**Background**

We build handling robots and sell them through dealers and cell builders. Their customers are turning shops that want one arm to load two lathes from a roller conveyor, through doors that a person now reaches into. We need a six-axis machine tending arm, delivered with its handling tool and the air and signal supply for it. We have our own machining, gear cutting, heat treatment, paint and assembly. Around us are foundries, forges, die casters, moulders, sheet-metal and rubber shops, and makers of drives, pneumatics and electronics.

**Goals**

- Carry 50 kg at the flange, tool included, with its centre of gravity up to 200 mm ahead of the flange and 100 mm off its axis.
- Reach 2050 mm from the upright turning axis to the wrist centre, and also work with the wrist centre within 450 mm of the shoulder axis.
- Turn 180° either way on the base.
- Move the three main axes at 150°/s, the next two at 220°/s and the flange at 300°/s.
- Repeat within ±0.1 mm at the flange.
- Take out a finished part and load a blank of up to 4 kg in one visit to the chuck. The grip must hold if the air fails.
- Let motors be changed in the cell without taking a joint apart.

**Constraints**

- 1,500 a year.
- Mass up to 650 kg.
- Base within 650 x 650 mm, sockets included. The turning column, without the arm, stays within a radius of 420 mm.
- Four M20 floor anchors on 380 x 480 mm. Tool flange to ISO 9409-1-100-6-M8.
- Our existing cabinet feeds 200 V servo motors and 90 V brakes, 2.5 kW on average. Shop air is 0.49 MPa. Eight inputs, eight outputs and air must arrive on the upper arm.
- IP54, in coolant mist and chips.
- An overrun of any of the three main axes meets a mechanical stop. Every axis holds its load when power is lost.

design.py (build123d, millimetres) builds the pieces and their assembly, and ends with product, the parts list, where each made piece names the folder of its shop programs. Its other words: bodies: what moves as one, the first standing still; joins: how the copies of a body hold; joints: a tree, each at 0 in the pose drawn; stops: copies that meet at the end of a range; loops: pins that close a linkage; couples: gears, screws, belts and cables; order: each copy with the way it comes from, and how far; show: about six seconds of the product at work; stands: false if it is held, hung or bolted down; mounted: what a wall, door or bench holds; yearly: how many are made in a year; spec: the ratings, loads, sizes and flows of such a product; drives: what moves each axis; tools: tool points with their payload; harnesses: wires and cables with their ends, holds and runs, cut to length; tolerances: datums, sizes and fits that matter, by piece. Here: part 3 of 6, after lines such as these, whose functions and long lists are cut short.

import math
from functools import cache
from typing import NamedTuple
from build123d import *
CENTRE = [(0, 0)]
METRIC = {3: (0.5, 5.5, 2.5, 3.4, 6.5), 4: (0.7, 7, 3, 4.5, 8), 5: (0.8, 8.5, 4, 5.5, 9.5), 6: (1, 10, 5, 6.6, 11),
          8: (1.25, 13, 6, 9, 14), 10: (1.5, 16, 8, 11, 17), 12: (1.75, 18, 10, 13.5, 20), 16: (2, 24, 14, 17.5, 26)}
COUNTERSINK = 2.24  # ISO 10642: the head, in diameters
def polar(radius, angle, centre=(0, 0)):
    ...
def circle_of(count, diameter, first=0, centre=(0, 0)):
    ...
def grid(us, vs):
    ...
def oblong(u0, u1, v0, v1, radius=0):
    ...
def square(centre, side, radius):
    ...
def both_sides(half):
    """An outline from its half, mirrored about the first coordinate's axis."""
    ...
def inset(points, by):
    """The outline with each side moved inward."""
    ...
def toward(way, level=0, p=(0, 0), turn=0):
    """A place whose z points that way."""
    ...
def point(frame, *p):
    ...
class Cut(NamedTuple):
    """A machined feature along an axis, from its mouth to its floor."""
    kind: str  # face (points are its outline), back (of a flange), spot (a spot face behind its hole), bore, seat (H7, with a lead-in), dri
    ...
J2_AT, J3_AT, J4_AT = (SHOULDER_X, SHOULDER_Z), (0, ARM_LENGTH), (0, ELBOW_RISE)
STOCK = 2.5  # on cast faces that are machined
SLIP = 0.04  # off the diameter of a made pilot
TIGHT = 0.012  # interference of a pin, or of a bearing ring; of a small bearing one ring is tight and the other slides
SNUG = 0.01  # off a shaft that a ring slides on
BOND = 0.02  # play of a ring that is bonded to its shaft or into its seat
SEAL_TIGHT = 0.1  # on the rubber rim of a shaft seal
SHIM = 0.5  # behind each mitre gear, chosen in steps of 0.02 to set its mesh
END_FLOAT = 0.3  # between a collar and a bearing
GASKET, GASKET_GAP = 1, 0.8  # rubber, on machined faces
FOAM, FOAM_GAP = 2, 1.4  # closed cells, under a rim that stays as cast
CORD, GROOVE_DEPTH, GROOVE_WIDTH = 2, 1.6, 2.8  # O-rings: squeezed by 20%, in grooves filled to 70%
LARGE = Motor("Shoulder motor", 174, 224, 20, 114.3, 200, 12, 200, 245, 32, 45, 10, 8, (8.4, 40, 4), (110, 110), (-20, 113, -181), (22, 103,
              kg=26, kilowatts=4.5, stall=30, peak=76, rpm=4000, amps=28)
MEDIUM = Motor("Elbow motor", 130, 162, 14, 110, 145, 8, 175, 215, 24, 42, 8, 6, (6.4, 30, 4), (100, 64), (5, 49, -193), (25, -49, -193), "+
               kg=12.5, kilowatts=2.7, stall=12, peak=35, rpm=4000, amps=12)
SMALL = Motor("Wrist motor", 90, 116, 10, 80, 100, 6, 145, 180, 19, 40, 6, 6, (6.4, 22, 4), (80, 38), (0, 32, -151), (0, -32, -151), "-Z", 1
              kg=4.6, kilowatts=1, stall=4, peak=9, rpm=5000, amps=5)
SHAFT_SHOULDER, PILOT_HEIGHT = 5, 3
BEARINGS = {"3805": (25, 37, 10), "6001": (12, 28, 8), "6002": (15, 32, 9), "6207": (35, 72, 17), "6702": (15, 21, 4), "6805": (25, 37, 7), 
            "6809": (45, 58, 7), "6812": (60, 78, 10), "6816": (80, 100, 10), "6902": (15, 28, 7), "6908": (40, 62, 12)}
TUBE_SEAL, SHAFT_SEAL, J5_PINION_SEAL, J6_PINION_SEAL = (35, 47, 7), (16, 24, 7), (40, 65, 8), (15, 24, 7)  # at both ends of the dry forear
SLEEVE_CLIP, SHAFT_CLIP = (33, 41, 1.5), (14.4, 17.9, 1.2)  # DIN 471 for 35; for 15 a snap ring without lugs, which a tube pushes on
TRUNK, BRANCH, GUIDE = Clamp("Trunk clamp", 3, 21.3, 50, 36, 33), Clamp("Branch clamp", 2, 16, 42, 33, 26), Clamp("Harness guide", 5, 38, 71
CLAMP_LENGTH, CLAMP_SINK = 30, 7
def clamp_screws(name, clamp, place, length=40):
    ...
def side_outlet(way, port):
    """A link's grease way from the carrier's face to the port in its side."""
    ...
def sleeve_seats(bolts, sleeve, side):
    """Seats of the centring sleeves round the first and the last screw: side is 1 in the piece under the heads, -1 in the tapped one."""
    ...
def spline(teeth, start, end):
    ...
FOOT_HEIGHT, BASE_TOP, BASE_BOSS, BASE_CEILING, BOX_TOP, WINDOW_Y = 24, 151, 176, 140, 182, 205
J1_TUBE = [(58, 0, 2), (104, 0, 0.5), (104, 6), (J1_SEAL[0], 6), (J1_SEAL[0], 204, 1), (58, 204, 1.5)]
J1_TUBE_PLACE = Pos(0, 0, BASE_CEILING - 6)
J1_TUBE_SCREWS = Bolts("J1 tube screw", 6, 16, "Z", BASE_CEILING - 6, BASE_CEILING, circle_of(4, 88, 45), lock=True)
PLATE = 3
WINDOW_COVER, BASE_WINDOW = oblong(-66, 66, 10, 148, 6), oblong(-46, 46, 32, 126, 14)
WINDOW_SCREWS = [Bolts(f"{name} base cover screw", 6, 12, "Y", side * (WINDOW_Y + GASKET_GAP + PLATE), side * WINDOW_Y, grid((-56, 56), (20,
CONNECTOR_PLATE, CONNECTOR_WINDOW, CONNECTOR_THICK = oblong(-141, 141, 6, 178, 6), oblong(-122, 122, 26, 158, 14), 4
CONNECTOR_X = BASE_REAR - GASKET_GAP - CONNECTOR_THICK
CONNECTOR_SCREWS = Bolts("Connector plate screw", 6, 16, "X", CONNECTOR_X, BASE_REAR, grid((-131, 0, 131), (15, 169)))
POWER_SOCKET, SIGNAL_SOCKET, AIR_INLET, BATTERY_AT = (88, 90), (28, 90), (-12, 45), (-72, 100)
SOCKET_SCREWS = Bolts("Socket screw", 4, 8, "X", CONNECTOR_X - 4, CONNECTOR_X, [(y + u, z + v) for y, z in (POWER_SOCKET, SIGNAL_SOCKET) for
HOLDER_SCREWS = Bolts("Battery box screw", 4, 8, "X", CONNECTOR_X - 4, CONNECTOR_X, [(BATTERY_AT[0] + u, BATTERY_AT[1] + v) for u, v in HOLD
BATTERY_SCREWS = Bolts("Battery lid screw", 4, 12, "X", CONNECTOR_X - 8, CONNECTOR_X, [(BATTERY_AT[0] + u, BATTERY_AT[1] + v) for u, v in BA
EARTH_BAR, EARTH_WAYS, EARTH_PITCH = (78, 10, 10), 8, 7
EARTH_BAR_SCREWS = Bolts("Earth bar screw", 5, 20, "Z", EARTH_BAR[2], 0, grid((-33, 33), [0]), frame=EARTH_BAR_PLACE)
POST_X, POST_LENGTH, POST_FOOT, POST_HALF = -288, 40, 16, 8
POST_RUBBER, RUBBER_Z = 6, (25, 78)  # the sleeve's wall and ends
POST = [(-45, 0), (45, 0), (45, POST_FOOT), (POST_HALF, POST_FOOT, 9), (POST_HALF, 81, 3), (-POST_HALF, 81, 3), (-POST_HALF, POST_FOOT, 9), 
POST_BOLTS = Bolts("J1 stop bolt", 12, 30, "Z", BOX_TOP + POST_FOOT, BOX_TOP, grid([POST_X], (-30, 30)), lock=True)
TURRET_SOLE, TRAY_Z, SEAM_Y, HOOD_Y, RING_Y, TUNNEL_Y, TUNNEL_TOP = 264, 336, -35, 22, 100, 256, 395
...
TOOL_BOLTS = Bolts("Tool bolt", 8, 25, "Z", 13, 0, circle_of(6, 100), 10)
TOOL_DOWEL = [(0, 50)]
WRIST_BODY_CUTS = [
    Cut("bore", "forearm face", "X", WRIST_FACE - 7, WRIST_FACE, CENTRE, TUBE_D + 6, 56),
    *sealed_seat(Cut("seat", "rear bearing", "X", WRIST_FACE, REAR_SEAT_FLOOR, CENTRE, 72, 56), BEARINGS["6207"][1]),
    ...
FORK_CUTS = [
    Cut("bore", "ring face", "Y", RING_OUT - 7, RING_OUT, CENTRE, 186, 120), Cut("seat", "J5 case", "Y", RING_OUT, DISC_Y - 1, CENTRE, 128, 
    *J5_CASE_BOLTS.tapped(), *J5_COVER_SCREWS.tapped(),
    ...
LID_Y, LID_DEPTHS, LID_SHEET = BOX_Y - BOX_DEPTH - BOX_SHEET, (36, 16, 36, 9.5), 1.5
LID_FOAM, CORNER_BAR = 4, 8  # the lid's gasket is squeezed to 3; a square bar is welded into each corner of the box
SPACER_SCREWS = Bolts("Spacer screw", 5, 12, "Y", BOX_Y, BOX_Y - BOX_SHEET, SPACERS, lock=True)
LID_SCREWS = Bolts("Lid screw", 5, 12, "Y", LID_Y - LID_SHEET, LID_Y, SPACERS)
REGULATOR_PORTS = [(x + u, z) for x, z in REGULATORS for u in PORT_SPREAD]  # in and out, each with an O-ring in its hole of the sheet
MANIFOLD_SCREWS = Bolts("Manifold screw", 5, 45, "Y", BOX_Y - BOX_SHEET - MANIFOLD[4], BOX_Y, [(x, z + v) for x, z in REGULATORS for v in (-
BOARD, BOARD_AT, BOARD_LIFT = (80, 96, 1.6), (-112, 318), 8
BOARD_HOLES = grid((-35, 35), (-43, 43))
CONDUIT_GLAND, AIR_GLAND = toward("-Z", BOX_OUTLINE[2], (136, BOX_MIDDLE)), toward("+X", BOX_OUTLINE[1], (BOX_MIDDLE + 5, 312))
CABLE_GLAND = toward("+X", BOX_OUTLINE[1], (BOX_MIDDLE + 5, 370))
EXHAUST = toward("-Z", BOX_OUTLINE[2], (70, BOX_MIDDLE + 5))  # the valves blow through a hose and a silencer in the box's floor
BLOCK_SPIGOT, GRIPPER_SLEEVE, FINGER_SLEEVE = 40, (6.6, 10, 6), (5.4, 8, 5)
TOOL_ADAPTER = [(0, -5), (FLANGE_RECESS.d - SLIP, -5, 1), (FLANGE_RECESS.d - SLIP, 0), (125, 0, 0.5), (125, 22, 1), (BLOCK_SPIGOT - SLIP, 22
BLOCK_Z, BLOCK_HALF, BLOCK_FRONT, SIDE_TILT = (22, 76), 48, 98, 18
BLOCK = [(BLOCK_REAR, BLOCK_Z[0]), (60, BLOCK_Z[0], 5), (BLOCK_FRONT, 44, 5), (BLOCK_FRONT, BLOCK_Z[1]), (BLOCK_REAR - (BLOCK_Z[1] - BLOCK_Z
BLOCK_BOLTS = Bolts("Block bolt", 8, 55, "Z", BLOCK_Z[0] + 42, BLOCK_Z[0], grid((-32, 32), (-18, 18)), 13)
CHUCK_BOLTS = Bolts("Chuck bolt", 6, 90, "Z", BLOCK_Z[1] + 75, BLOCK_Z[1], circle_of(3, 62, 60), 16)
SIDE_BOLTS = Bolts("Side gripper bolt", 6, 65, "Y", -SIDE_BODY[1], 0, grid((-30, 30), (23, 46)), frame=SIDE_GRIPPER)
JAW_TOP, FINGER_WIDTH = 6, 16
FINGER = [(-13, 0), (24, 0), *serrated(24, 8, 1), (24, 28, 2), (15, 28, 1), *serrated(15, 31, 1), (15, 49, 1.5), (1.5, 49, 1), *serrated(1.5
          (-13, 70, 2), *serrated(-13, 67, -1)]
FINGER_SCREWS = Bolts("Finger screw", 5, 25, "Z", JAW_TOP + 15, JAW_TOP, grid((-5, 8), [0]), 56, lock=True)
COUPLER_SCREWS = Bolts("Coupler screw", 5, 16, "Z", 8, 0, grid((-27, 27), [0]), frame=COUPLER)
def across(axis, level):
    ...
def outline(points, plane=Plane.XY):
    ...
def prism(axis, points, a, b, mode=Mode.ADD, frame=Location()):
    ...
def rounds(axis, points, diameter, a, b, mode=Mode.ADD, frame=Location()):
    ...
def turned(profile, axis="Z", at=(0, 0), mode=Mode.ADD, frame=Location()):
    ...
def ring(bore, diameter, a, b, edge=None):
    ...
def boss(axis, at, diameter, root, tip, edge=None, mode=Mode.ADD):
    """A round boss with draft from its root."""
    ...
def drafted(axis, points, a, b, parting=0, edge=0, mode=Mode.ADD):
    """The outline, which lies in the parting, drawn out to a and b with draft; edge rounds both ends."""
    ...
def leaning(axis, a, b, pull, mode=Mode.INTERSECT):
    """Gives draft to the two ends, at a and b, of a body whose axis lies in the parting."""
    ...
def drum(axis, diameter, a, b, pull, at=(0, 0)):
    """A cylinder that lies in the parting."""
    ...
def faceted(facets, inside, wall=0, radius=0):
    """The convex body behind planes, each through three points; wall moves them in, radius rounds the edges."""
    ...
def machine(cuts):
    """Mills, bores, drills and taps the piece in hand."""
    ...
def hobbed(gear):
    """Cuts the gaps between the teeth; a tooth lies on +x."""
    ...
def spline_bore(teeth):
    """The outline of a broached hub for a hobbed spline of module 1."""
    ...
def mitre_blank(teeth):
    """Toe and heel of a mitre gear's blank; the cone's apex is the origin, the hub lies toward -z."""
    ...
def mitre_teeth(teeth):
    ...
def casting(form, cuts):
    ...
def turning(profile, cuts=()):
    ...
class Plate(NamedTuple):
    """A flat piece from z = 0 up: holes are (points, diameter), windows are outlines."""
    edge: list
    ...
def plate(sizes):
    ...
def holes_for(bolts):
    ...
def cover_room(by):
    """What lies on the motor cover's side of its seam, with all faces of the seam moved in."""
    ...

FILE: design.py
@cache
def elbow_form():
    with BuildPart() as bulge:
        drafted("Y", inset(ELBOW_BULGE, 0.3), BULGE_Y - STOCK, 0)
        prism("X", BULGE_END, -300, 200, Mode.INTERSECT)
    with BuildPart() as outside:
        drafted("Y", ELBOW_SIDE, -160, 130)
        prism("X", ELBOW_END, -300, 200, Mode.INTERSECT)
        prism("Z", ELBOW_PLAN, -200, 400, Mode.INTERSECT)
        add(bulge.part)
        drafted("Y", ELBOW_POCKET, POCKET_Y, 130, 130, mode=Mode.SUBTRACT)
        boss("Y", J3_MOTOR_AT, 86, 30, 82, 5)
        boss("Y", (0, 0), 267, 0, ELBOW_LEFT + STOCK)
        boss("Y", (0, 0), 267, 0, -8)
        drafted("Y", oblong(6, 124, 103, 141, 8), BOX_Y, 0)
        drafted("Y", [(6, 187, 8), (124, 187, 8), (124, 241, 8), (36, 241, 8), (6, 220, 8)], BOX_Y - STOCK, 0)
    with BuildPart() as waist:  # the ring's underside steps in to the gear room
        turned([(218, 92), (290, 92), (290, -20), (130, -20), (130, 6), (218, 14, 4)], "Y")
        drafted("Y", inset(ELBOW_SIDE, -0.5), -160, 130, mode=Mode.SUBTRACT)
        prism("Z", oblong(-200, 200, -50, 150), -200, -60, Mode.INTERSECT)
    with BuildPart() as bulge_room:
        prism("Y", inset(SIDE_COVER, 7), -240, -100)
        prism("X", inset(BULGE_END, ELBOW_WALL), -148, -62)
        prism("Y", inset(ELBOW_BULGE, 11), -240, -100, Mode.INTERSECT)
    with BuildPart() as rib:
        prism("Y", ELBOW_RIB, 0, 130)
        prism("Z", ELBOW_RIB_PLAN, 0, 200, Mode.INTERSECT)
    with BuildPart() as room:
        prism("Y", inset(ELBOW_SIDE, ELBOW_WALL + 2), -160, 130)
        prism("X", inset(ELBOW_END, ELBOW_WALL), -300, MOTOR_WALL + 1.5, Mode.INTERSECT)
        prism("Z", inset(ELBOW_PLAN, ELBOW_WALL), -200, 400, Mode.INTERSECT)
        add(bulge_room.part)
        prism("Z", oblong(-600, 200, -300, 200), -17, 100, Mode.SUBTRACT, RIM)
        prism("Z", ELBOW_MOUTH, -20, 30, frame=RIM)
        prism("Y", inset(ELBOW_POCKET, -8), POCKET_Y - 8, 140, Mode.SUBTRACT)
        prism("X", SERVICE_WINDOW, 60, 150)
        prism("X", oblong(-89, -2, 69, 110, 8), -230, -150)
        rounds("Y", SIDE_COVER_SCREWS.points, 13, -250, BULGE_Y + 20, Mode.SUBTRACT)
        prism("X", [(53, 29, 8), (130, 29), (130, 132), (90, 132, 8), (90, 57, 8), (53, 57, 8)], 89, 120, Mode.SUBTRACT)  # metal round the stop's bolts
        rounds("Y", BOX_BOLTS.points, 24, BOX_Y, BOX_Y + 22, Mode.SUBTRACT)
        turned([(0, GEAR_WALL + 1), (216, GEAR_WALL + 1, 16), (216, 92), (256, 92), (256, 130), (0, 130)], "Y", mode=Mode.SUBTRACT)
        turned([(0, GEAR_WALL - STOCK), (162, GEAR_WALL - STOCK), (162, 38), (82, 38), (82, 82), (0, 82)], "Y", J3_MOTOR_AT, Mode.SUBTRACT)
        rounds("X", list(MOTOR_AT.values()), SMALL.corner, MOTOR_WALL - STOCK, 120, Mode.SUBTRACT)
        rounds("X", list(MOTOR_AT.values()), 72, 90, MOTOR_WALL + 1)
        rounds("Z", ELBOW_CLAMP_SCREWS.points, 14, 0, -90, Mode.SUBTRACT, ELBOW_CLAMP)
        add(rib.part, mode=Mode.SUBTRACT)
    with BuildPart() as gears:
        turned([(0, 140), (192, 140), (192, J3_BEARING_Y + 11, 3), (56, J3_BEARING_Y + 11), (56, 5), (0, 5)], "Y")
        turned([(0, 5), (66, 5), (66, 73, 3), (0, 73)], "Y", J3_MOTOR_AT)
    return outside.part, [room.part, gears.part, waist.part]


def make_elbow_housing():
    return casting(elbow_form(), ELBOW_CUTS)


@cache
def gear_case_form():
    with BuildPart() as lug:
        drafted("Z", oblong(-24, 12, -12, 12, 10), -STOCK, CASE_LUG - ELBOW_FRONT + 1.5, -STOCK)
    with BuildPart() as outside:
        turned([(0, -STOCK), (204, -STOCK), (201, 41), (199, 42), (197, 64), (193, 66), (191, CASE_DEPTH + STOCK, 4), (0, CASE_DEPTH + STOCK)])
        for x, y in GEAR_CASE_BOLTS.of(GEAR_CASE_PLACE).points:
            add(Pos(x, y) * Rot(0, 0, math.degrees(math.atan2(y, x))) * lug.part)
    with BuildPart() as room:
        turned([(0, -10), (178, -10), (177, CASE_WEB[0] - STOCK), (94, CASE_WEB[0] - STOCK), (94, CASE_WEB[1] + STOCK), (124, CASE_WEB[1] + STOCK), (124, 100), (0, 100)])
        prism("Z", oblong(CASE_FLAT, 100, -70, 70), -10, CASE_WEB[0], Mode.SUBTRACT, Rot(0, 0, CASE_FLAT_ANGLE))
    return outside.part, [room.part]


def make_gear_case():
    return casting(gear_case_form(), GEAR_CASE_CUTS)


@cache
def forearm_form():
    with BuildPart() as outside:
        turned([(0, ROOT_X), (132, ROOT_X), (128, 333), (TUBE_D, 336), (TUBE_D, WRIST_X + 10), (0, WRIST_X + 10)], "X")
        leaning("X", ROOT_X - 10, WRIST_X + 4, "Z")
        drum("X", ROOT_D, ROOT_X - 4.5, ROOT_END + 4, "Z")
        for x in PADS_X:
            drafted("Z", oblong(x - 13, x + 13, -35, 35, 12), 0, PAD_Z + STOCK)
    with BuildPart() as room:
        turned([(0, 270), (102, 270), (102, 340), (106, 350), (105, TUBE_END - 8), (62, NECK_X - 4), (62, 890), (0, 890)], "X")
        for x in PADS_X:
            prism("Z", oblong(x - 11, x + 11, -33, 33, 10), 44, 70, Mode.SUBTRACT)
    with BuildPart() as pockets:
        turned([(TUBE_D + 8, TUBE_END - 10), (NECK_D, NECK_X), (NECK_D, FLANGE_X, 2), (TUBE_D + 8, FLANGE_X)], "X")
        prism("X", oblong(-80, 80, -6, 6), 700, 900, Mode.SUBTRACT)
        prism("X", oblong(-6, 6, -80, 80), 700, 900, Mode.SUBTRACT)
        prism("X", oblong(-80, 80, -80, 80), 700, TUBE_END - 2, Mode.SUBTRACT)
    return outside.part, [room.part, pockets.part]


def make_forearm():
    return casting(forearm_form(), FOREARM_CUTS)


@cache
def wrist_body_form():
    with BuildPart() as outside:
        loft([outline(both_sides([(-w, 0), (1.2 - w, h, r), (w - 1.2, h, r), (w, 0)]), across("X", x)) for x, w, h, r in NECK_ROWS], ruled=True)
        drum("X", TUBE_D, WRIST_FACE - 4, -131, "Z")
        drafted("Z", oblong(WRIST_FACE + 1, -132, -13, 13, 5), 0, 67)  # a lug on the flange
        drum("Y", BARREL_D, -55, BARREL_LEFT + 3.5, "Z")
        drum("Y", 136, DISC_Y - 4, -46, "Z")
        turned([(0, -50), (BARREL_D + 20, -50), (BARREL_D - 2, -32), (0, -32)], "Y")
    with BuildPart() as room:
        turned([(0, -170), (60, -170), (60, -128), (66, -128), (66, -56), (58, -56), (58, 0), (0, 0)], "X")
        turned([(0, -80), (61, -80), (61, 30), (52, 30), (52, 60), (0, 60)], "Y")
    return outside.part, [room.part]


def make_wrist_body():
    return casting(wrist_body_form(), WRIST_BODY_CUTS)


@cache
def fork_form():
    with BuildPart() as leg:
        prism("Y", LEG, LEG_IN - 5, LEG_OUT + 10)
        leaning("Y", LEG_IN, LEG_OUT + 3.5, "Z")
    with BuildPart() as bridge:
        prism("Y", both_sides([(70.4, 0), (71, 24, 8), (92, 46, 12), (126, 46)]), -100, -20)
        drafted("Z", [(60, -10), (60, -95), (92, -95, 12), (120, -66, 12), (120, -10)], -60, 60, mode=Mode.INTERSECT)
    with BuildPart() as outside:
        turned([(0, 55), (18, 55), (140, 103), (140, 114), (NOSE_D, NOSE_X - 1), (NOSE_D, 130), (0, 130)], "X")
        leaning("X", 57, NOSE_X + 4, "Z")
        drum("Y", 58, -30, 60, "Z", (CROSS_X, 0))
        drum("Y", 180, RING_OUT - 4.5, DISC_Y - 2, "Z")
        drafted("Z", oblong(54, 106, RING_OUT + 2, DISC_Y - 4, 5), -70, 70, edge=3)  # the ring's two shoulders
        add(leg.part)
        add(bridge.part)
    with BuildPart() as gears:
        prism("Y", oblong(-35, CROSS_X + 35, -35, 35, 34), LEG_FLOOR + STOCK, 120)
        rounds("Y", [(CROSS_X, 0)], 38, 5, LEG_OUT)
        turned([(0, 66), (24, 66), (54, 78), (54, 150), (0, 150)], "X")
    with BuildPart() as eye:
        rounds("Y", CENTRE, 121, -120, -60)
    return outside.part, [gears.part, eye.part]


def make_wrist_fork():
    return casting(fork_form(), FORK_CUTS)


# ================================================================ covers, cast in dies

MOTOR_COVER_INSIDE = (20, -150, 500)


def motor_cover_skin(wall=0):
    return faceted(MOTOR_COVER_FACETS, MOTOR_COVER_INSIDE, wall, 10 - wall)


@cache
def motor_cover_form():
    with BuildPart() as rim:
        add(faceted(MOTOR_COVER_FACETS, MOTOR_COVER_INSIDE, -COVER_RIM))
        add(cover_room(COVER_FLANGE), mode=Mode.SUBTRACT)
        prism("Z", HOOD_PLAN, 200, 800, Mode.INTERSECT)
    with BuildPart() as outside:
        add(motor_cover_skin())
        add(rim.part)
        add(cover_room(COVER_LIFT), mode=Mode.INTERSECT)
    return outside.part, [motor_cover_skin(COVER_WALL)]


MOTOR_COVER_CUTS = TRAY_SCREWS.cleared() + SEAM_SCREWS.cleared() + REAR_SCREWS.cleared() + UNDER_SCREWS.tapped()


def make_motor_cover():
    return casting(motor_cover_form(), MOTOR_COVER_CUTS)


def make_motor_cover_seal():
    """Drawn as squeezed between the cover's rim and the turret's cast face."""
    with BuildPart() as part:
        add(faceted(MOTOR_COVER_FACETS, MOTOR_COVER_INSIDE, -COVER_RIM))
        prism("Z", HOOD_PLAN, 200, 800, Mode.INTERSECT)
        add(cover_room(-1), mode=Mode.INTERSECT)
        add(cover_room(COVER_LIFT), mode=Mode.SUBTRACT)
        add(motor_cover_skin(COVER_WALL), mode=Mode.SUBTRACT)
        for place in COVER_WASHERS:
            rounds("Z", CENTRE, COVER_WASHER[1], -2, 2, Mode.SUBTRACT, place)
    return part.part


def elbow_cover_skin(wall=0):
    on_rim = RIM.inverse()
    with BuildPart() as skin:
        for facets, inside in ((ELBOW_COVER_FACETS, (-60, 0, 200)), (ELBOW_COVER_FLARE, (-135, -120, 150))):
            add(faceted([[point(on_rim, *p) for p in facet] for facet in facets], point(on_rim, *inside), wall, 7 - wall))
        prism("Z", inset(COVER_PLAN, 2), -0.5 * bool(wall), 200, Mode.INTERSECT)
    return skin.part


@cache
def elbow_cover_form():
    with BuildPart() as outside:
        drafted("Z", COVER_PLAN, 0, 6)
        add(elbow_cover_skin())
    return outside.part, [elbow_cover_skin(4)]


ELBOW_COVER_PLACE = RIM * Pos(0, 0, GASKET_GAP)
ELBOW_COVER_CUTS = ELBOW_COVER_SCREWS.of(ELBOW_COVER_PLACE).cleared()


def make_elbow_cover():
    return casting(elbow_cover_form(), ELBOW_COVER_CUTS)


DUCT_PLACE = toward("+Y", DUCT_Y + FOAM_GAP)
DUCT_COVER_CUTS = DUCT_SCREWS.of(DUCT_PLACE).cleared()


def duct_cover_skin(wall=0):
    with BuildPart() as skin:
        drafted("Z", inset([(x, -z, r) for x, z, r in DUCT], wall), 0, DUCT_DEPTH - wall - 0.5, edge=11 - wall)
        prism("Y", inset([(x, y - 30 * (y == 0), *r) for x, y, *r in DUCT_PLAN], wall), -700, -200, Mode.INTERSECT)
    return skin.part


@cache
def duct_cover_form():
    with BuildPart() as outside:
        add(duct_cover_skin())
        for at in DUCT_SCREWS.of(DUCT_PLACE).points:
            boss("Z", at, 24, 0, DUCT_EAR)
    return outside.part, [duct_cover_skin(4)]


def make_duct_cover():
    return casting(duct_cover_form(), DUCT_COVER_CUTS)


# ================================================================ flat and folded sheet

BASE_COVER_PLATE = Plate(WINDOW_COVER, PLATE, [holes_for(WINDOW_SCREWS[0])])

CONNECTOR_SHEET = Plate(CONNECTOR_PLATE, CONNECTOR_THICK, [holes_for(CONNECTOR_SCREWS), ([AIR_INLET], 16.4)],
                        [oblong(y - 17.5, y + 17.5, z - 43, z + 43, 3) for y, z in (POWER_SOCKET, SIGNAL_SOCKET)]
                        + [oblong(BATTERY_AT[0] - 39.5, BATTERY_AT[0] + 39.5, BATTERY_AT[1] - 39.5, BATTERY_AT[1] + 39.5, 10)])
CONNECTOR_PLACE = across("X", CONNECTOR_X).location
CONNECTOR_CUTS = [cut for screws in (SOCKET_SCREWS, HOLDER_SCREWS, BATTERY_SCREWS) for cut in screws.of(CONNECTOR_PLACE).tapped()]
DUCT_BACK = [(-120, 284, 8), (-56, 284, 4), (-50, 266, 10), (-30, 266, 10), (-24, 284, 4), (30, 284, 40), (124, 372, 4), (139, 361, 10), (157, 378, 10), (147, 393, 3),
             (160, 405, 20), (223, 520, 40), (223, 544, 4), (241, 550, 10), (241, 570, 10), (223, 576, 2), (223, 634, 48), (171, 634, 2), (165, 652, 10), (145, 652, 10),
             (139, 634, 2), (96, 634, 50), (62, 520, 40), (40, 494, 3), (22, 499, 10), (5, 481, 10), (13, 463, 3), (-30, 412, 40), (-120, 398, 14), (-120, 361, 4),
             (-138, 355, 10), (-138, 335, 10), (-120, 329, 4)]
DUCT_CLAMP = toward("+Y", DUCT_Y, (62, 430), 35)
DUCT_CLAMP_SCREWS = clamp_screws("Duct clamp screw", BRANCH, DUCT_CLAMP, 35)
DUCT_SHEET = Plate(DUCT_BACK, DUCT_PLATE, [holes_for(DUCT_BOLTS), ([J2_AT], 96)], [DUCT_WINDOW])
DUCT_PLATE_PLACE = across("Y", DUCT_Y).location
DUCT_PLATE_CUTS = DUCT_SCREWS.of(DUCT_PLATE_PLACE).tapped() + DUCT_CLAMP_SCREWS.of(DUCT_PLATE_PLACE).tapped()
FOOT_COVER_PLATE = Plate(FOOT_COVER, FOOT_COVER_THICK, [holes_for(FOOT_COVER_SCREWS)])
FOOT_COVER_PLACE = across("Y", FOOT_COVER_SCREWS.seat).location
FOOT_COVER_CUTS = FOOT_FLUSH_SCREWS.of(FOOT_COVER_PLACE).cleared()
HEAD_COVER_PLATE = Plate(inset(ARM_HEAD, 2), HEAD_COVER_THICK, [holes_for(HEAD_COVER_SCREWS), ([HEAD_PLUG], 14)])
HEAD_GASKET_PLATE = Plate(inset(ARM_HEAD, 2), GASKET, [holes_for(HEAD_COVER_SCREWS)], [inset(ARM_HEAD, 21)])
ELBOW_GASKET_PLATE = Plate(COVER_PLAN, GASKET, [holes_for(ELBOW_COVER_SCREWS)], [inset(COVER_PLAN, 14)])
SIDE_COVER_PLATE = Plate(SIDE_COVER, PLATE, [holes_for(SIDE_COVER_SCREWS)])
SERVICE_SHEET = Plate(SERVICE_PLATE, PLATE, [holes_for(SERVICE_SCREWS), ([TOOL_SOCKET], 25.4), ([AIR_OUTLET], 16.4)])
WRIST_COVER_PLATE = Plate(LEG, WRIST_COVER_THICK)
WRIST_COVER_PLACE = across("Y", WRIST_COVER_SCREWS.seat).location
WRIST_COVER_CUTS = [*WRIST_COVER_SCREWS.of(WRIST_COVER_PLACE).cleared(), Cut("tap", "grease outlet", "Z", 0, WRIST_COVER_THICK + 3, [WRIST_PLUG], 8)]
WRIST_GASKET_PLATE = Plate(LEG, GASKET, [holes_for(WRIST_COVER_SCREWS)], [oblong(-34, CROSS_X + 34, -34, 34, 33)])
BASE_GASKET_PLATE = Plate(WINDOW_COVER, GASKET, [holes_for(WINDOW_SCREWS[0])], [BASE_WINDOW])
CONNECTOR_GASKET_PLATE = Plate(CONNECTOR_PLATE, GASKET, [holes_for(CONNECTOR_SCREWS)], [CONNECTOR_WINDOW])
DUCT_GASKET_PLATE = Plate(DUCT_BACK, FOAM, [holes_for(DUCT_SCREWS)], [inset(DUCT, 8)])
FOOT_GASKET_PLATE = Plate(FOOT_COVER, GASKET, [holes_for(FOOT_COVER_SCREWS), holes_for(FOOT_FLUSH_SCREWS)], [FOOT_WINDOW])
SIDE_GASKET_PLATE = Plate(SIDE_COVER, GASKET, [holes_for(SIDE_COVER_SCREWS)], [inset(SIDE_COVER, 16)])
SERVICE_GASKET_PLATE = Plate(SERVICE_PLATE, GASKET, [holes_for(SERVICE_SCREWS)], [SERVICE_WINDOW])
LID_GASKET_PLATE = Plate(oblong(*BOX_OUTLINE, 2), LID_FOAM, [], [inset(oblong(*BOX_OUTLINE, 2), 9)])
RAIL_PLATE = Plate(RAIL, RAIL_THICK, [holes_for(RAIL_SCREWS)])
DATA_SHEET = Plate(oblong(-50, 50, -62, 62, 4), 1)
ZERO_SHEET = Plate(oblong(-19, 19, -10, 10, 4), 1, ticks=[(36, 45 - J3_ZERO)])
MARK_SHEET = Plate(oblong(-7, 7, -3, 3, 1), 1, ticks=[(13, 0)])
DOG_PLATE = Plate(DOG, DOG_THICK)
DOG_CUTS = [Cut("ream", "pivot", "Z", DOG_THICK, -1, CENTRE, DOG_PIN_D)]


def drilled_plate(sizes, cuts):
    with BuildPart() as part:
        add(plate(sizes))
        machine(cuts)
    return part.part


def make_base_cover():
    return plate(BASE_COVER_PLATE)


def make_connector_plate():
    return drilled_plate(CONNECTOR_SHEET, CONNECTOR_CUTS)


def make_duct_plate():
    return drilled_plate(DUCT_SHEET, DUCT_PLATE_CUTS)


def make_arm_foot_cover():
    return drilled_plate(FOOT_COVER_PLATE, FOOT_COVER_CUTS)


def make_arm_head_cover():
    return plate(HEAD_COVER_PLATE)


def make_arm_head_gasket():
    return plate(HEAD_GASKET_PLATE)


def make_elbow_gasket():
    return plate(ELBOW_GASKET_PLATE)


def make_elbow_side_cover():
    return plate(SIDE_COVER_PLATE)


def make_service_plate():
    return plate(SERVICE_SHEET)


def make_wrist_cover():
    return drilled_plate(WRIST_COVER_PLATE, WRIST_COVER_CUTS)


def make_wrist_gasket():
    return plate(WRIST_GASKET_PLATE)


def make_base_cover_gasket():
    return plate(BASE_GASKET_PLATE)


def make_connector_gasket():
    return plate(CONNECTOR_GASKET_PLATE)


def make_duct_gasket():
    return plate(DUCT_GASKET_PLATE)


def make_arm_foot_gasket():
    return plate(FOOT_GASKET_PLATE)


def make_side_cover_gasket():
    return plate(SIDE_GASKET_PLATE)


def make_service_gasket():
    return plate(SERVICE_GASKET_PLATE)


def make_lid_gasket():
    return plate(LID_GASKET_PLATE)


def make_hose_rail():
    return plate(RAIL_PLATE)


def make_data_plate():
    return plate(DATA_SHEET)


def make_j3_zero_plate():
    return plate(ZERO_SHEET)


def make_zero_mark():
    return plate(MARK_SHEET)


def make_j1_stop_dog():
    return drilled_plate(DOG_PLATE, DOG_CUTS)


class Tray(NamedTuple):
    """A sheet with four flanges folded up, by its outside sizes; the inner bend radius is one thickness."""
    x0: float
    x1: float
    y0: float
    y1: float
    depths: tuple  # of the flanges at x0, x1, y0 and y1
    thickness: float
    holes: list


def tray(sizes):
    x0, x1, y0, y1, depths, t, holes = sizes
    with BuildPart() as part:
        for axis, a, b, start, end, (near, far) in (("Y", x0, x1, y0, y1, depths[:2]), ("X", y0, y1, x0, x1, depths[2:])):
            channel = [(a, near), (a, 0, 2 * t), (b, 0, 2 * t), (b, far), (b - t, far), (b - t, t, t), (a + t, t, t), (a + t, near)]
            prism(axis, channel, start + 2.5 * t, end - 2.5 * t)
        for points, diameter in holes:
            rounds("Z", points, diameter, 0, t, Mode.SUBTRACT)
    return part.part


BOX_PLACE = across("Y", BOX_Y).location
BOX_TRAY = Tray(*BOX_OUTLINE, (BOX_DEPTH,) * 4, BOX_SHEET, [holes_for(BOX_BOLTS), holes_for(SPACER_SCREWS), holes_for(MANIFOLD_SCREWS), (REGULATOR_PORTS, 13),
                                                    ([(BOARD_AT[0] + u, BOARD_AT[1] + v) for u, v in BOARD_HOLES], 4.2)])
BOX_CORNERS = [Pos(x, y) for x, y, _ in inset(oblong(*BOX_OUTLINE), 2.5 * BOX_SHEET - CORNER_BAR / 2)]
GLANDS = [(CONDUIT_GLAND, 32), (AIR_GLAND, 16), (CABLE_GLAND, 16), (EXHAUST, 16)]
LID_PLACE = toward("+Y", LID_Y - LID_SHEET)
LID_TRAY = Tray(BOX_OUTLINE[0] - 4, BOX_OUTLINE[1] + 4, -BOX_OUTLINE[3] - 4, -BOX_OUTLINE[2] + 4, LID_DEPTHS, LID_SHEET, [holes_for(LID_SCREWS.of(LID_PLACE))])


def make_valve_box():
    with BuildPart() as part:
        add(tray(BOX_TRAY))
        for place, thread in GLANDS:
            rounds("Z", CENTRE, thread + 0.4, -BOX_SHEET, 0, Mode.SUBTRACT, BOX_PLACE.inverse() * place)
    return part.part


def make_box_corner():
    return plate(Plate(square((0, 0), CORNER_BAR, 0), BOX_DEPTH))


def make_valve_box_lid():
    return tray(LID_TRAY)



J1_TUBE_CUTS = J1_TUBE_SCREWS.of(J1_TUBE_PLACE).cleared()
J3_TUBE_CUTS = J3_TUBE_SCREWS.of(J3_TUBE_PLACE).cleared()
ADAPTER_CUTS = J4_CARRIER_BOLTS.of(ADAPTER_PLACE).cleared() + ROOT_BOLTS.of(ADAPTER_PLACE).tapped() + side_outlet(J4_WAY, J4_OUTLET)
J5_COVER_CUTS = [*J5_COVER_SCREWS.of(J5_COVER_PLACE).cleared(), Cut("tap", "grease inlet", "Z", 27, 18, CENTRE, 8)]
SLEEVE_CUTS = SLEEVE_SCREWS._replace(points=SLEEVE_SCREWS.points[:4]).of(toward("+Y")).cleared()
CROSS_SPACER = ring(15.2, 19, 38, 61, 0.3)  # takes the end screw's pull past the balls
FLANGE_CUTS = [*FLANGE_BOLTS.cleared(), *TOOL_BOLTS.tapped(), Cut("ream", "dowel", "Z", 0, -9, TOOL_DOWEL, 8)]
TOOL_ADAPTER_CUTS = [*TOOL_BOLTS.cleared(), *BLOCK_BOLTS.tapped(), Cut("ream", "dowel", "Z", 22, -1, TOOL_DOWEL, 8)]


def make_j1_cable_tube():
    return turning(J1_TUBE, J1_TUBE_CUTS)


def make_j3_cable_tube():
    return turning(J3_TUBE, J3_TUBE_CUTS)


def make_forearm_adapter():
    return turning(ADAPTER, ADAPTER_CUTS)


def make_j5_cover():
    return turning(J5_COVER, J5_COVER_CUTS)


def make_cross_sleeve():
    return turning(CROSS_SLEEVE, SLEEVE_CUTS)


def make_cross_spacer():
    return turning(CROSS_SPACER)


def make_idler_stud():
    return turning(IDLER_STUD)


def make_tool_flange():
    return turning(TOOL_FLANGE, FLANGE_CUTS)


def make_tool_adapter():
    return turning(TOOL_ADAPTER, TOOL_ADAPTER_CUTS)


class Toothed(NamedTuple):
    """A turned blank with its teeth."""
    profile: list
    gears: list = []
    splines: list = []
    hub: int = 0  # teeth of a broached spline
    keyway: tuple = ()  # width, and depth from the axis
    mitre: int = 0
    cuts: list = []
    journals: tuple = ()  # diameters that are ground for bearings
    seats: tuple = ()
    lands: tuple = ()  # ground as drawn, for a seal or a ring that slides on

    @property
    def fitted(self):
        return [(d + TIGHT * ((d in self.journals) - (d in self.seats)), *rest) for d, *rest in self.profile]


def toothed(sizes):
    with BuildPart() as part:
        turned(sizes.fitted)
        for gear in sizes.gears + sizes.splines:
            hobbed(gear)
        if sizes.mitre:
            mitre_teeth(sizes.mitre)
        if sizes.hub:
            prism("Z", spline_bore(sizes.hub), -200, 200, Mode.SUBTRACT)
        if sizes.keyway:
            prism("Z", oblong(0, sizes.keyway[1], -sizes.keyway[0] / 2, sizes.keyway[0] / 2), -200, 200, Mode.SUBTRACT)
        machine(sizes.cuts)
    return part.part


def key_depth(motor):
    """From the axis to the floor of the hub's keyway, DIN 6885."""
    return motor.shaft / 2 + (3.3 if motor.key > 6 else 2.8)


def motor_pinion(motor, gear, hub, floor):
    """Keyed to the shaft, and drawn against its shoulder by a screw and a hardened washer that lies on floor.

    On a wrist motor 10 kN press a seat of d20 to d25 with 57 MPa: it holds 13 N m by friction, and stays shut up to 51 N m of bending, where J4's pinion puts 37."""
    recess = motor.washer[1] + 2
    return Toothed([(motor.shaft, SHAFT_SHOULDER, 0.5), (hub, SHAFT_SHOULDER, 1), (hub, gear.start), (gear.tip, gear.start), (gear.tip, gear.end, 0.5),
                    (recess, gear.end), (recess, floor), (motor.shaft, floor)], [gear], keyway=(motor.key, key_depth(motor)))


def centre_gear(gear, bore, bearing, screws):
    """Its collar keeps the bearing, which begins at that level, in its seat."""
    collar = bearing - END_FLOAT
    return Toothed([(bore, gear.start, 0.5), (gear.tip, gear.start, 0.5), (gear.tip, gear.end, 0.5), (bore + 5, gear.end), (bore + 5, collar), (bore, collar, 0.5)],
                   [gear], cuts=screws.cleared())


def mitre_profile(teeth, bore, hub):
    """The blank, and behind it the hub's profile from its first diameter on."""
    blank = mitre_blank(teeth)
    return [(bore, blank[0][1]), *blank, (hub[0][0], blank[-1][1]), *hub]


def spline_tail(teeth, seat):
    d, neck = teeth + 2, TAIL + SPLINE_LENGTH
    return [(seat, neck + RUN_OUT, 0.3), (d - 5, neck + RUN_OUT), (d - 5, neck), (d, neck), (d, TAIL, 0.5)]


PINION_FLOOR = {"J1": LARGE.shaft_length + 1, "J3": MEDIUM.shaft_length + 1, **{axis: max(gear.end - 10, SMALL.shaft_length + 1) for axis, gear in PINIONS.items()}}
HUB, BIG_HUB = SPLINE - 2, BIG_SPLINE - 2
MITRE_WHEEL_END = {"J5": SHIM - 50, "J6": CROSS_X - 117 + SHIM}
J4_WHEEL_PLACE = toward("+X", WHEEL_X["J4"], J4_AT)
GEARS = {
    "J1 pinion": motor_pinion(LARGE, J1_PINION, 52, PINION_FLOOR["J1"]),
    "J3 pinion": motor_pinion(MEDIUM, J3_PINION, 40, PINION_FLOOR["J3"]),
    **{f"{axis} pinion": motor_pinion(SMALL, gear, 31, PINION_FLOOR[axis]) for axis, gear in PINIONS.items()},
    "J1 centre gear": centre_gear(J1_WHEEL, 80, J1_BEARING_Z - J1_WHEEL_Z, J1_WHEEL_SCREWS.of(Pos(0, 0, J1_WHEEL_Z))),
    "J3 centre gear": centre_gear(J3_WHEEL, 60, J3_WHEEL_Y - J3_BEARING_Y - BEARINGS["6812"][2], J3_WHEEL_SCREWS.of(J3_WHEEL_PLACE)),
    "J4 wheel": Toothed([(52, 0, 0.5), (WHEEL.tip, 0, 0.5), (WHEEL.tip, 12), (85, 12), (85, 14, 0.5), (44, 14, 0.5), (44, 7 + WAVE_SPRING[2]), (52, 7 + WAVE_SPRING[2])],
                        [WHEEL], cuts=J4_WHEEL_SCREWS.of(J4_WHEEL_PLACE).cleared()),  # slides over the last bearing of the row
    "J5 wheel": Toothed([(37, 0, 0.5), (WHEEL.tip, 0, 0.5), (WHEEL.tip, 12), (43, 12), (43, 19), (40, 19), (40, 26, 0.5), (36.5, 26), (36.5, WHEEL_END["J5"], 0.5),
                         (BIG_HUB, WHEEL_END["J5"], 0.5), (BIG_HUB, 8), (33, 8), (33, 7), (37, 7)], [WHEEL], hub=BIG_SPLINE, journals=(40,)),
    "J6 wheel": Toothed([(HUB, J6_BEARING_X - WHEEL_X["J6"]), (25, J6_BEARING_X - WHEEL_X["J6"], 0.5), (25, -3), (28, -3), (28, 0), (WHEEL.tip, 0, 0.5), (WHEEL.tip, 12),
                         (28, 12), (28, 19), (25, 19), (25, WHEEL_END["J6"], 0.5), (HUB, WHEEL_END["J6"])], [WHEEL], hub=SPLINE, journals=(25,)),
    "J5 drive tube": Toothed(J5_SHAFT[0], splines=J5_SHAFT[1], lands=TUBE_SEAL[:1]),
    "J6 drive shaft": Toothed(J6_SHAFT[0], splines=J6_SHAFT[1], lands=SHAFT_SEAL[:1]),
    "J5 coupling": Toothed(ring(BIG_HUB, 40, 0, COUPLING_LENGTH, 0.5), hub=BIG_SPLINE),
    "J6 coupling": Toothed([(HUB, 0), (20, 0, 0.5), (20, COUPLING_LENGTH, 0.5), (HUB, COUPLING_LENGTH)], hub=SPLINE),
    "J5 mitre pinion": Toothed(mitre_profile(LARGE_MITRE, 28, [(46, -38), (40, -38), (40, -51), (40 - SLIP, -51), (40 - SLIP, SHIM - 139, 0.5), (35 - BOND, SHIM - 139),
                                                              (35 - BOND, CLIP_GROOVE[0]), *[(SLEEVE_CLIP[0], x) for x in CLIP_GROOVE], (35 - BOND, CLIP_GROOVE[1]),
                                                              *spline_tail(BIG_SPLINE, 35 - BOND), (21, TAIL, 0.5), (21, -140), (18, -140), (18, -41),
                                                              (J6_PINION_SEAL[1], -41), (J6_PINION_SEAL[1], -33), (28, -33)]),
                               splines=[spline(BIG_SPLINE, TAIL, TAIL + SPLINE_LENGTH)], mitre=LARGE_MITRE, journals=(35, 40), lands=(40 - SLIP, 35 - BOND)),
    "J6 mitre pinion": Toothed(mitre_profile(SMALL_MITRE, 0, [(18, SHIM - 26), (15, SHIM - 26), (15, -33.5), (15 - SNUG, -33.5), (15 - SNUG, -144), (SHAFT_CLIP[0], -144),
                                                             (SHAFT_CLIP[0], -145.5), (15 - SNUG, -145.5), *spline_tail(SPLINE, 15 - SNUG), (0, TAIL)]),
                               splines=[spline(SPLINE, TAIL, TAIL + SPLINE_LENGTH)], mitre=SMALL_MITRE, journals=(15,), lands=(15 - SNUG,)),
    "Cross shaft": Toothed(mitre_profile(SMALL_MITRE, 0, [(18, SHIM - 29), (15, SHIM - 29), (15, -69.8, 0.5), (9, -69.8), (9, -SPUR.start), (14, -SPUR.start), (14, 0.5 - SPUR.end, 0.5), (0, 0.5 - SPUR.end)]),
                           splines=[spline(SPLINE, 0.5 - SPUR.end, -SPUR.start)], mitre=SMALL_MITRE, cuts=[Cut("tap", "end screw", "Z", 0.5 - SPUR.end, -80, CENTRE, 5)], journals=(15,)),
    "J5 mitre wheel": Toothed(mitre_profile(LARGE_MITRE, HUB, [(28, MITRE_WHEEL_END["J5"], 0.5), (HUB, MITRE_WHEEL_END["J5"])]), hub=SPLINE, mitre=LARGE_MITRE),
    "J6 mitre wheel": Toothed(mitre_profile(SMALL_MITRE, HUB, [(26, MITRE_WHEEL_END["J6"], 0.5), (HUB, MITRE_WHEEL_END["J6"])]), hub=SPLINE, mitre=SMALL_MITRE),
    "Wrist spur gear": Toothed([(HUB, LEG_FLOOR), (20, LEG_FLOOR, 0.5), (20, SPUR.start), (SPUR.tip, SPUR.start), (SPUR.tip, SPUR.end, 0.5), (HUB, SPUR.end)], [SPUR], hub=SPLINE),
    "Wrist idler gear": Toothed([(25, SPUR.start), (SPUR.tip, SPUR.start, 0.5), (SPUR.tip, SPUR.end, 0.5), (28, SPUR.end, 0.5), (28, 82), (25, 82)], [SPUR], seats=(28,)),
}


def make_j1_pinion():
    return toothed(GEARS["J1 pinion"])


def make_j3_pinion():
    return toothed(GEARS["J3 pinion"])


def make_j4_pinion():
    return toothed(GEARS["J4 pinion"])


def make_j5_pinion():
    return toothed(GEARS["J5 pinion"])


def make_j6_pinion():
    return toothed(GEARS["J6 pinion"])


def make_j1_centre_gear():
    return toothed(GEARS["J1 centre gear"])


def make_j3_centre_gear():
    return toothed(GEARS["J3 centre gear"])


def make_j4_wheel():
    return toothed(GEARS["J4 wheel"])


def make_j5_wheel():
    return toothed(GEARS["J5 wheel"])


def make_j6_wheel():
    return toothed(GEARS["J6 wheel"])


def make_j5_drive_tube():
    return toothed(GEARS["J5 drive tube"])


def make_j6_drive_shaft():
    return toothed(GEARS["J6 drive shaft"])


def make_j5_coupling():
    return toothed(GEARS["J5 coupling"])


def make_j6_coupling():
    return toothed(GEARS["J6 coupling"])


def make_j5_mitre_pinion():
    return toothed(GEARS["J5 mitre pinion"])


def make_j6_mitre_pinion():
    return toothed(GEARS["J6 mitre pinion"])


def make_cross_shaft():
    return toothed(GEARS["Cross shaft"])


def make_j5_mitre_wheel():
    return toothed(GEARS["J5 mitre wheel"])


def make_j6_mitre_wheel():
    return toothed(GEARS["J6 mitre wheel"])


def make_wrist_spur_gear():
    return toothed(GEARS["Wrist spur gear"])


def make_wrist_idler_gear():
    return toothed(GEARS["Wrist idler gear"])


# ================================================================ milled pieces

class Block(NamedTuple):
    """An outline across an axis, from a to b, and what is drilled in it."""
    axis: str
    edge: list
    a: float
    b: float
    cuts: list


def block(sizes):
    with BuildPart() as part:
        prism(*sizes[:4])
        machine(sizes.cuts)
    return part.part


POST_PLACE = Pos(POST_X, 0, BOX_TOP)
POST_BLOCK = Block("X", POST, -POST_LENGTH / 2, POST_LENGTH / 2, POST_BOLTS.of(POST_PLACE).cleared())
# The dog swings between the cheeks of its block, and squeezes the post's rubber from 182 degrees on, either way. The drive's peak of 4900 N m gives 19 kN on the post,
# 255 MPa in it, 235 MPa in the dog and 13 kN on the pivot, a third of what they bear. A runaway at full speed bends dog and post, which are then replaced
DOG_SWING, DOG_PIN_SUNK, DOG_CHEEK = 28, 14, 16
DOG_APEX = (DOG_AT[0] - DOG_HALF / math.sin(math.radians(DOG_SWING)), 0)
DOG_POCKET = [(*at, 10) for at in (DOG_APEX, polar(150, -DOG_SWING, DOG_APEX), polar(150, DOG_SWING, DOG_APEX))]
DOG_HOLDER = Block("Z", DOG_BLOCK, DOG_Z - DOG_CHEEK, TURRET_SOLE, [
    Cut("face", "dog pocket", "Z", DOG_Z - DOG_CHEEK, DOG_Z, DOG_POCKET), *DOG_BOLTS.cleared(),
    Cut("seat", "pivot", "Z", DOG_Z, DOG_Z + DOG_PIN_SUNK, [DOG_AT], DOG_PIN_D), Cut("tap", "pivot", "Z", DOG_Z + DOG_PIN_SUNK, TURRET_SOLE + 5, [DOG_AT], 12)])

# An overrun of J3 at full speed with 50 kg brings 520 J, and the weight 80 J more. A buffer takes 460 J in 15 mm, at 100 kN, and the links' flexing the rest.
# That shears a bolt with 45 kN, of the 62 that it bears, or at the upper end pulls it with 74, of 82; its 27 mm of thread hold 107. The buffer is then replaced
J3_STOP = Block("Y", STOP_BLOCK, *STOP_Y, [
    *[Cut("face", "buffer seat", "Y", STOP_Y[1], STOP_LEDGE, [(at.X, at.Z, 20) for at in (point(place, x, 0, z) for x, z, _ in oblong(-80, 80, 0, 80))]) for place in STOP_PADS],
    Cut("face", "side of the foot", "Y", STOP_LEDGE, 105, oblong(60, 260, -50, 54, 20)),
    *[Cut("face", "gear case relief", "Y", mouth, y, oblong(60, 260, z, 220, 20)) for (mouth, _), (y, z) in zip([STOP_Y, *STOP_RELIEFS], STOP_RELIEFS)],
    Cut("face", "top of the foot", "X", 202, ELBOW_FRONT + STOP_FOOT, oblong(-10, STOP_RIB, -30, 220, 20)),
    Cut("face", "joint face", "X", ELBOW_FRONT - 13, ELBOW_FRONT, oblong(-10, STOP_LEDGE, -30, 220, 20)),
    *STOP_BOLTS.cleared(), Cut("drill", "stop pins", "X", ELBOW_FRONT, ELBOW_FRONT + STOP_PIN[1] / 2 + 1, STOP_PINS, STOP_PIN[0]),
    *[cut for place in STOP_PADS for cut in BUFFER_SCREWS._replace(frame=place).tapped()]])
GRIPPER_BLOCK = Block("X", BLOCK, -BLOCK_HALF, BLOCK_HALF, [
    Cut("seat", "adapter spigot", "Z", BLOCK_Z[0], BLOCK_Z[0] + 5, CENTRE, BLOCK_SPIGOT), Cut("ream", "dowel", "Z", BLOCK_Z[0], BLOCK_Z[0] + 12, TOOL_DOWEL, 8),
    *BLOCK_BOLTS.cleared(), *sleeve_seats(CHUCK_BOLTS, GRIPPER_SLEEVE, -1), *CHUCK_BOLTS.tapped(), *COUPLER_SCREWS.tapped(),
    *sleeve_seats(SIDE_BOLTS, GRIPPER_SLEEVE, -1), *SIDE_BOLTS.tapped()])
FINGER_BLOCK = Block("Y", [(x, z + JAW_TOP, *r) for x, z, *r in FINGER], -FINGER_WIDTH / 2, FINGER_WIDTH / 2,
                     FINGER_SCREWS.cleared() + sleeve_seats(FINGER_SCREWS, FINGER_SLEEVE, 1))


def make_j1_stop_post():
    return block(POST_BLOCK)


def make_j1_buffer():
    post = oblong(-POST_LENGTH / 2, POST_LENGTH / 2, -POST_HALF, POST_HALF)
    with BuildPart() as part:
        prism("Z", [(x, y, POST_RUBBER) for x, y, _ in inset(post, -POST_RUBBER)], *RUBBER_Z)
        prism("Z", post, *RUBBER_Z, Mode.SUBTRACT)
    return part.part


def make_j1_dog_block():
    return block(DOG_HOLDER)


def make_j3_stop_block():
    return block(J3_STOP)


def make_gripper_block():
    return block(GRIPPER_BLOCK)


def make_gripper_finger():
    return block(FINGER_BLOCK)


def make_valve_board():
    return plate(Plate(oblong(-BOARD[0] / 2, BOARD[0] / 2, -BOARD[1] / 2, BOARD[1] / 2), BOARD[2], [(BOARD_HOLES, 3.2)]))


# ================================================================ bought: fasteners, bearings and seals

def hexagon(flats):
    return circle_of(6, flats / math.cos(math.radians(30)))


@cache
def make_screw(size, length):
    _, head, key, *_ = METRIC[size]
    with BuildPart() as part:
        turned([(0, -length), (size, -length, 0.07 * size), (size, 0), (head, 0), (head, size, 0.1 * size), (0, size)])
        prism("Z", hexagon(key), 0.45 * size, size, Mode.SUBTRACT)
    return part.part


@cache
def make_flush_screw(size, length):
    head = COUNTERSINK * size
    with BuildPart() as part:
        turned([(0, -length), (size, -length, 0.07 * size), (size, (size - head) / 2), (head, 0), (0, 0)])
        prism("Z", hexagon(0.625 * size), -0.4 * size, 0, Mode.SUBTRACT)
    return part.part


def screwed(link, bolts):
    return [link * place * (make_flush_screw if bolts.flush else make_screw)(bolts.size, bolts.length) for place in bolts.places()]


def make_washer(bore, diameter, thickness):
    return turning(ring(bore, diameter, 0, thickness))


def make_spring_pin(diameter, length):
    """Drawn as it sits; free, it is 0.5 larger."""
    with BuildPart() as part:
        turned([(diameter - 3, 0), (diameter + TIGHT, 0, 0.8), (diameter + TIGHT, length, 0.8), (diameter - 3, length)])
        prism("Z", oblong(0, diameter, -0.4, 0.4), 0, length, Mode.SUBTRACT)
    return part.part


def make_diamond_pin(diameter, length, sunk):
    """A pressed shank, and a head that is relieved along x."""
    lead = diameter / 10
    with BuildPart() as part:
        turned([(0, 0), (diameter + TIGHT, 0, lead), (diameter + TIGHT, sunk), (diameter - TIGHT, sunk), (diameter - TIGHT, length, lead), (0, length)])
        for side in (-1, 1):
            prism("Z", both_sides([(side * 0.4 * diameter, 0), (side * 0.1 * diameter, 0.6 * diameter), (side * diameter, 0.6 * diameter)]), sunk, length, Mode.SUBTRACT)
    return part.part


def make_circlip(groove, diameter, thickness):
    with BuildPart() as part:
        turned(ring(groove, diameter, 0, thickness))
        prism("Z", oblong(0, diameter, -1.5, 1.5), 0, thickness, Mode.SUBTRACT)
    return part.part


def raceway(size, play=0):
    """The line between a bearing's rings; the row of balls is drawn with the inner ring."""
    bore, diameter, width = BEARINGS[size]
    land, balls = (round(bore + share * (diameter - bore), 1) + 2 * play for share in (0.32, 0.72))
    return [(land, 0), (land, width / 4 - play), (balls, width / 4 - play), (balls, 0.75 * width + play), (land, 0.75 * width + play), (land, width)]


def inner_ring(size):
    bore, _, width = BEARINGS[size]
    return [(bore, 0, 0.2), *raceway(size), (bore, width, 0.2)]


def outer_ring(size):
    _, diameter, width = BEARINGS[size]
    return [(diameter, 0, 0.2), *raceway(size, 0.02), (diameter, width, 0.2)]


def make_inner_ring(size):
    return turning(inner_ring(size))


def make_outer_ring(size):
    return turning(outer_ring(size))


def lip_seal(shaft, bore, width):
    """The lip is drawn at its free size, smaller than the shaft that it presses on."""
    wall = (bore - shaft) / 4
    return [(shaft + 0.5, 0), (bore, 0), (bore, width), (bore - wall, width), (bore - wall, width / 3), (shaft + wall, width / 3), (shaft + wall, 0.8 * width),
            (shaft, 0.8 * width), (shaft - 0.45 * wall, 0.65 * width), (shaft + 0.5, width / 3)]


def make_lip_seal(sizes):
    shaft, bore, width = sizes
    return turning(lip_seal(shaft, bore + SEAL_TIGHT, width))


RING_SUNK = GROOVE_DEPTH - CORD / 2  # from the mouth of a groove to its O-ring's middle


def face_groove(bore, level):
    return ring(bore + CORD - GROOVE_WIDTH, bore + CORD + GROOVE_WIDTH, level, level + GROOVE_DEPTH)


def make_o_ring(bore, cord=CORD):
    with BuildPart() as part:
        Torus((bore + cord) / 2, cord / 2)
    return part.part


PIVOT_SHOULDER = 30 - DOG_PIN_SUNK  # what stands out of the block


def make_dog_pin():
    shoulder, tip = DOG_PIN_D - SLIP, -DOG_PIN_SUNK - 18
    with BuildPart() as part:
        turned([(0, tip), (12, tip, 0.8), (12, -DOG_PIN_SUNK), (shoulder, -DOG_PIN_SUNK), (shoulder, PIVOT_SHOULDER), (24, PIVOT_SHOULDER), (24, PIVOT_SHOULDER + 11, 1),
                (0, PIVOT_SHOULDER + 11)])
        prism("Z", hexagon(8), PIVOT_SHOULDER + 4, PIVOT_SHOULDER + 11, Mode.SUBTRACT)
    return part.part


def make_j2_buffer():
    return turning([(0, -13), (10, -13, 0.7), (10, 0), (BUFFER[0], 0), (*BUFFER, 3), (0, BUFFER[1])])


def make_j3_buffer():
    length, width, height = STOP_PAD
    return drilled_plate(Plate(oblong(-length / 2, length / 2, -width / 2, width / 2, 2), height), BUFFER_SCREWS.cleared())


def make_grease_nipple():
    with BuildPart() as part:
        turned([(0, -7), (8, -7, 0.6), (8, 1), (4.5, 5), (4.5, 8), (6.5, 9), (6.5, 12, 1.2), (0, 12)])
        prism("Z", hexagon(9), 0.6, 5)
    return part.part


def make_grease_plug():
    with BuildPart() as part:
        turned([(0, -8), (8, -8, 0.6), (8, 0.6), (12, 0.6), (12, 3.6, 0.5), (0, 3.6)])
        prism("Z", hexagon(4), 0, 3.6, Mode.SUBTRACT)
    return part.part


def make_head_plug():
    return turning([(0, -HEAD_COVER_THICK - 2), (14.3, -HEAD_COVER_THICK - 2, 1), (14.3, 0), (19, 0), (19, 2.5, 1), (0, 2.5)])


def make_collar():
    """Its lip is drawn free, 1 mm higher than the gap that it closes."""
    bore, diameter, gap = COLLAR
    return turning([(bore, 0), (diameter, 0), (diameter, 3), (bore + 6, 3), (diameter, gap - 1), (diameter, gap + 1), (diameter - 3, gap + 1), (bore, 3)])


def make_clamp_half(clamp):
    """The upper half."""
    with BuildPart() as part:
        prism("Z", oblong(-clamp.width / 2, clamp.width / 2, -CLAMP_LENGTH / 2, CLAMP_LENGTH / 2, 5), clamp.height / 2, clamp.height)
        rounds("Y", [(0, clamp.height / 2)], clamp.bore, -CLAMP_LENGTH, CLAMP_LENGTH, Mode.SUBTRACT)
        machine(clamp_screws("", clamp, Location()).cleared())
    return part.part


def clamp_halves(clamp, *places):
    return at_each([place * half for place in places for half in (Pos(0, 0, clamp.height) * Rot(0, 180, 0), Location())], make_clamp_half(clamp))


def make_earth_bar():
    length, width, height = EARTH_BAR
    ways = [EARTH_PITCH * (k - (EARTH_WAYS - 1) / 2) for k in range(EARTH_WAYS)]
    with BuildPart() as part:
        prism("Z", oblong(-length / 2, length / 2, -width / 2, width / 2), 0, height)
        rounds("Z", grid(ways, [0]), 6, height, height + 4)
        rounds("Y", grid(ways, [height / 2]), 5, -width, width, Mode.SUBTRACT)
        rounds("Z", *holes_for(EARTH_BAR_SCREWS), 0, height, Mode.SUBTRACT)
    return part.part


# ================================================================ bought: servo motors

def motor_levels(motor):
    """Where the front bearing, the rear bearing and the brake begin."""
    return -4 - motor.bearing[2], -round(0.66 * motor.body) - motor.bearing[2], -round(0.96 * motor.body)


def brake_ring(motor):
    return ring(10.2, round(0.72 * motor.square), motor_levels(motor)[2], motor_levels(motor)[1] - 4)
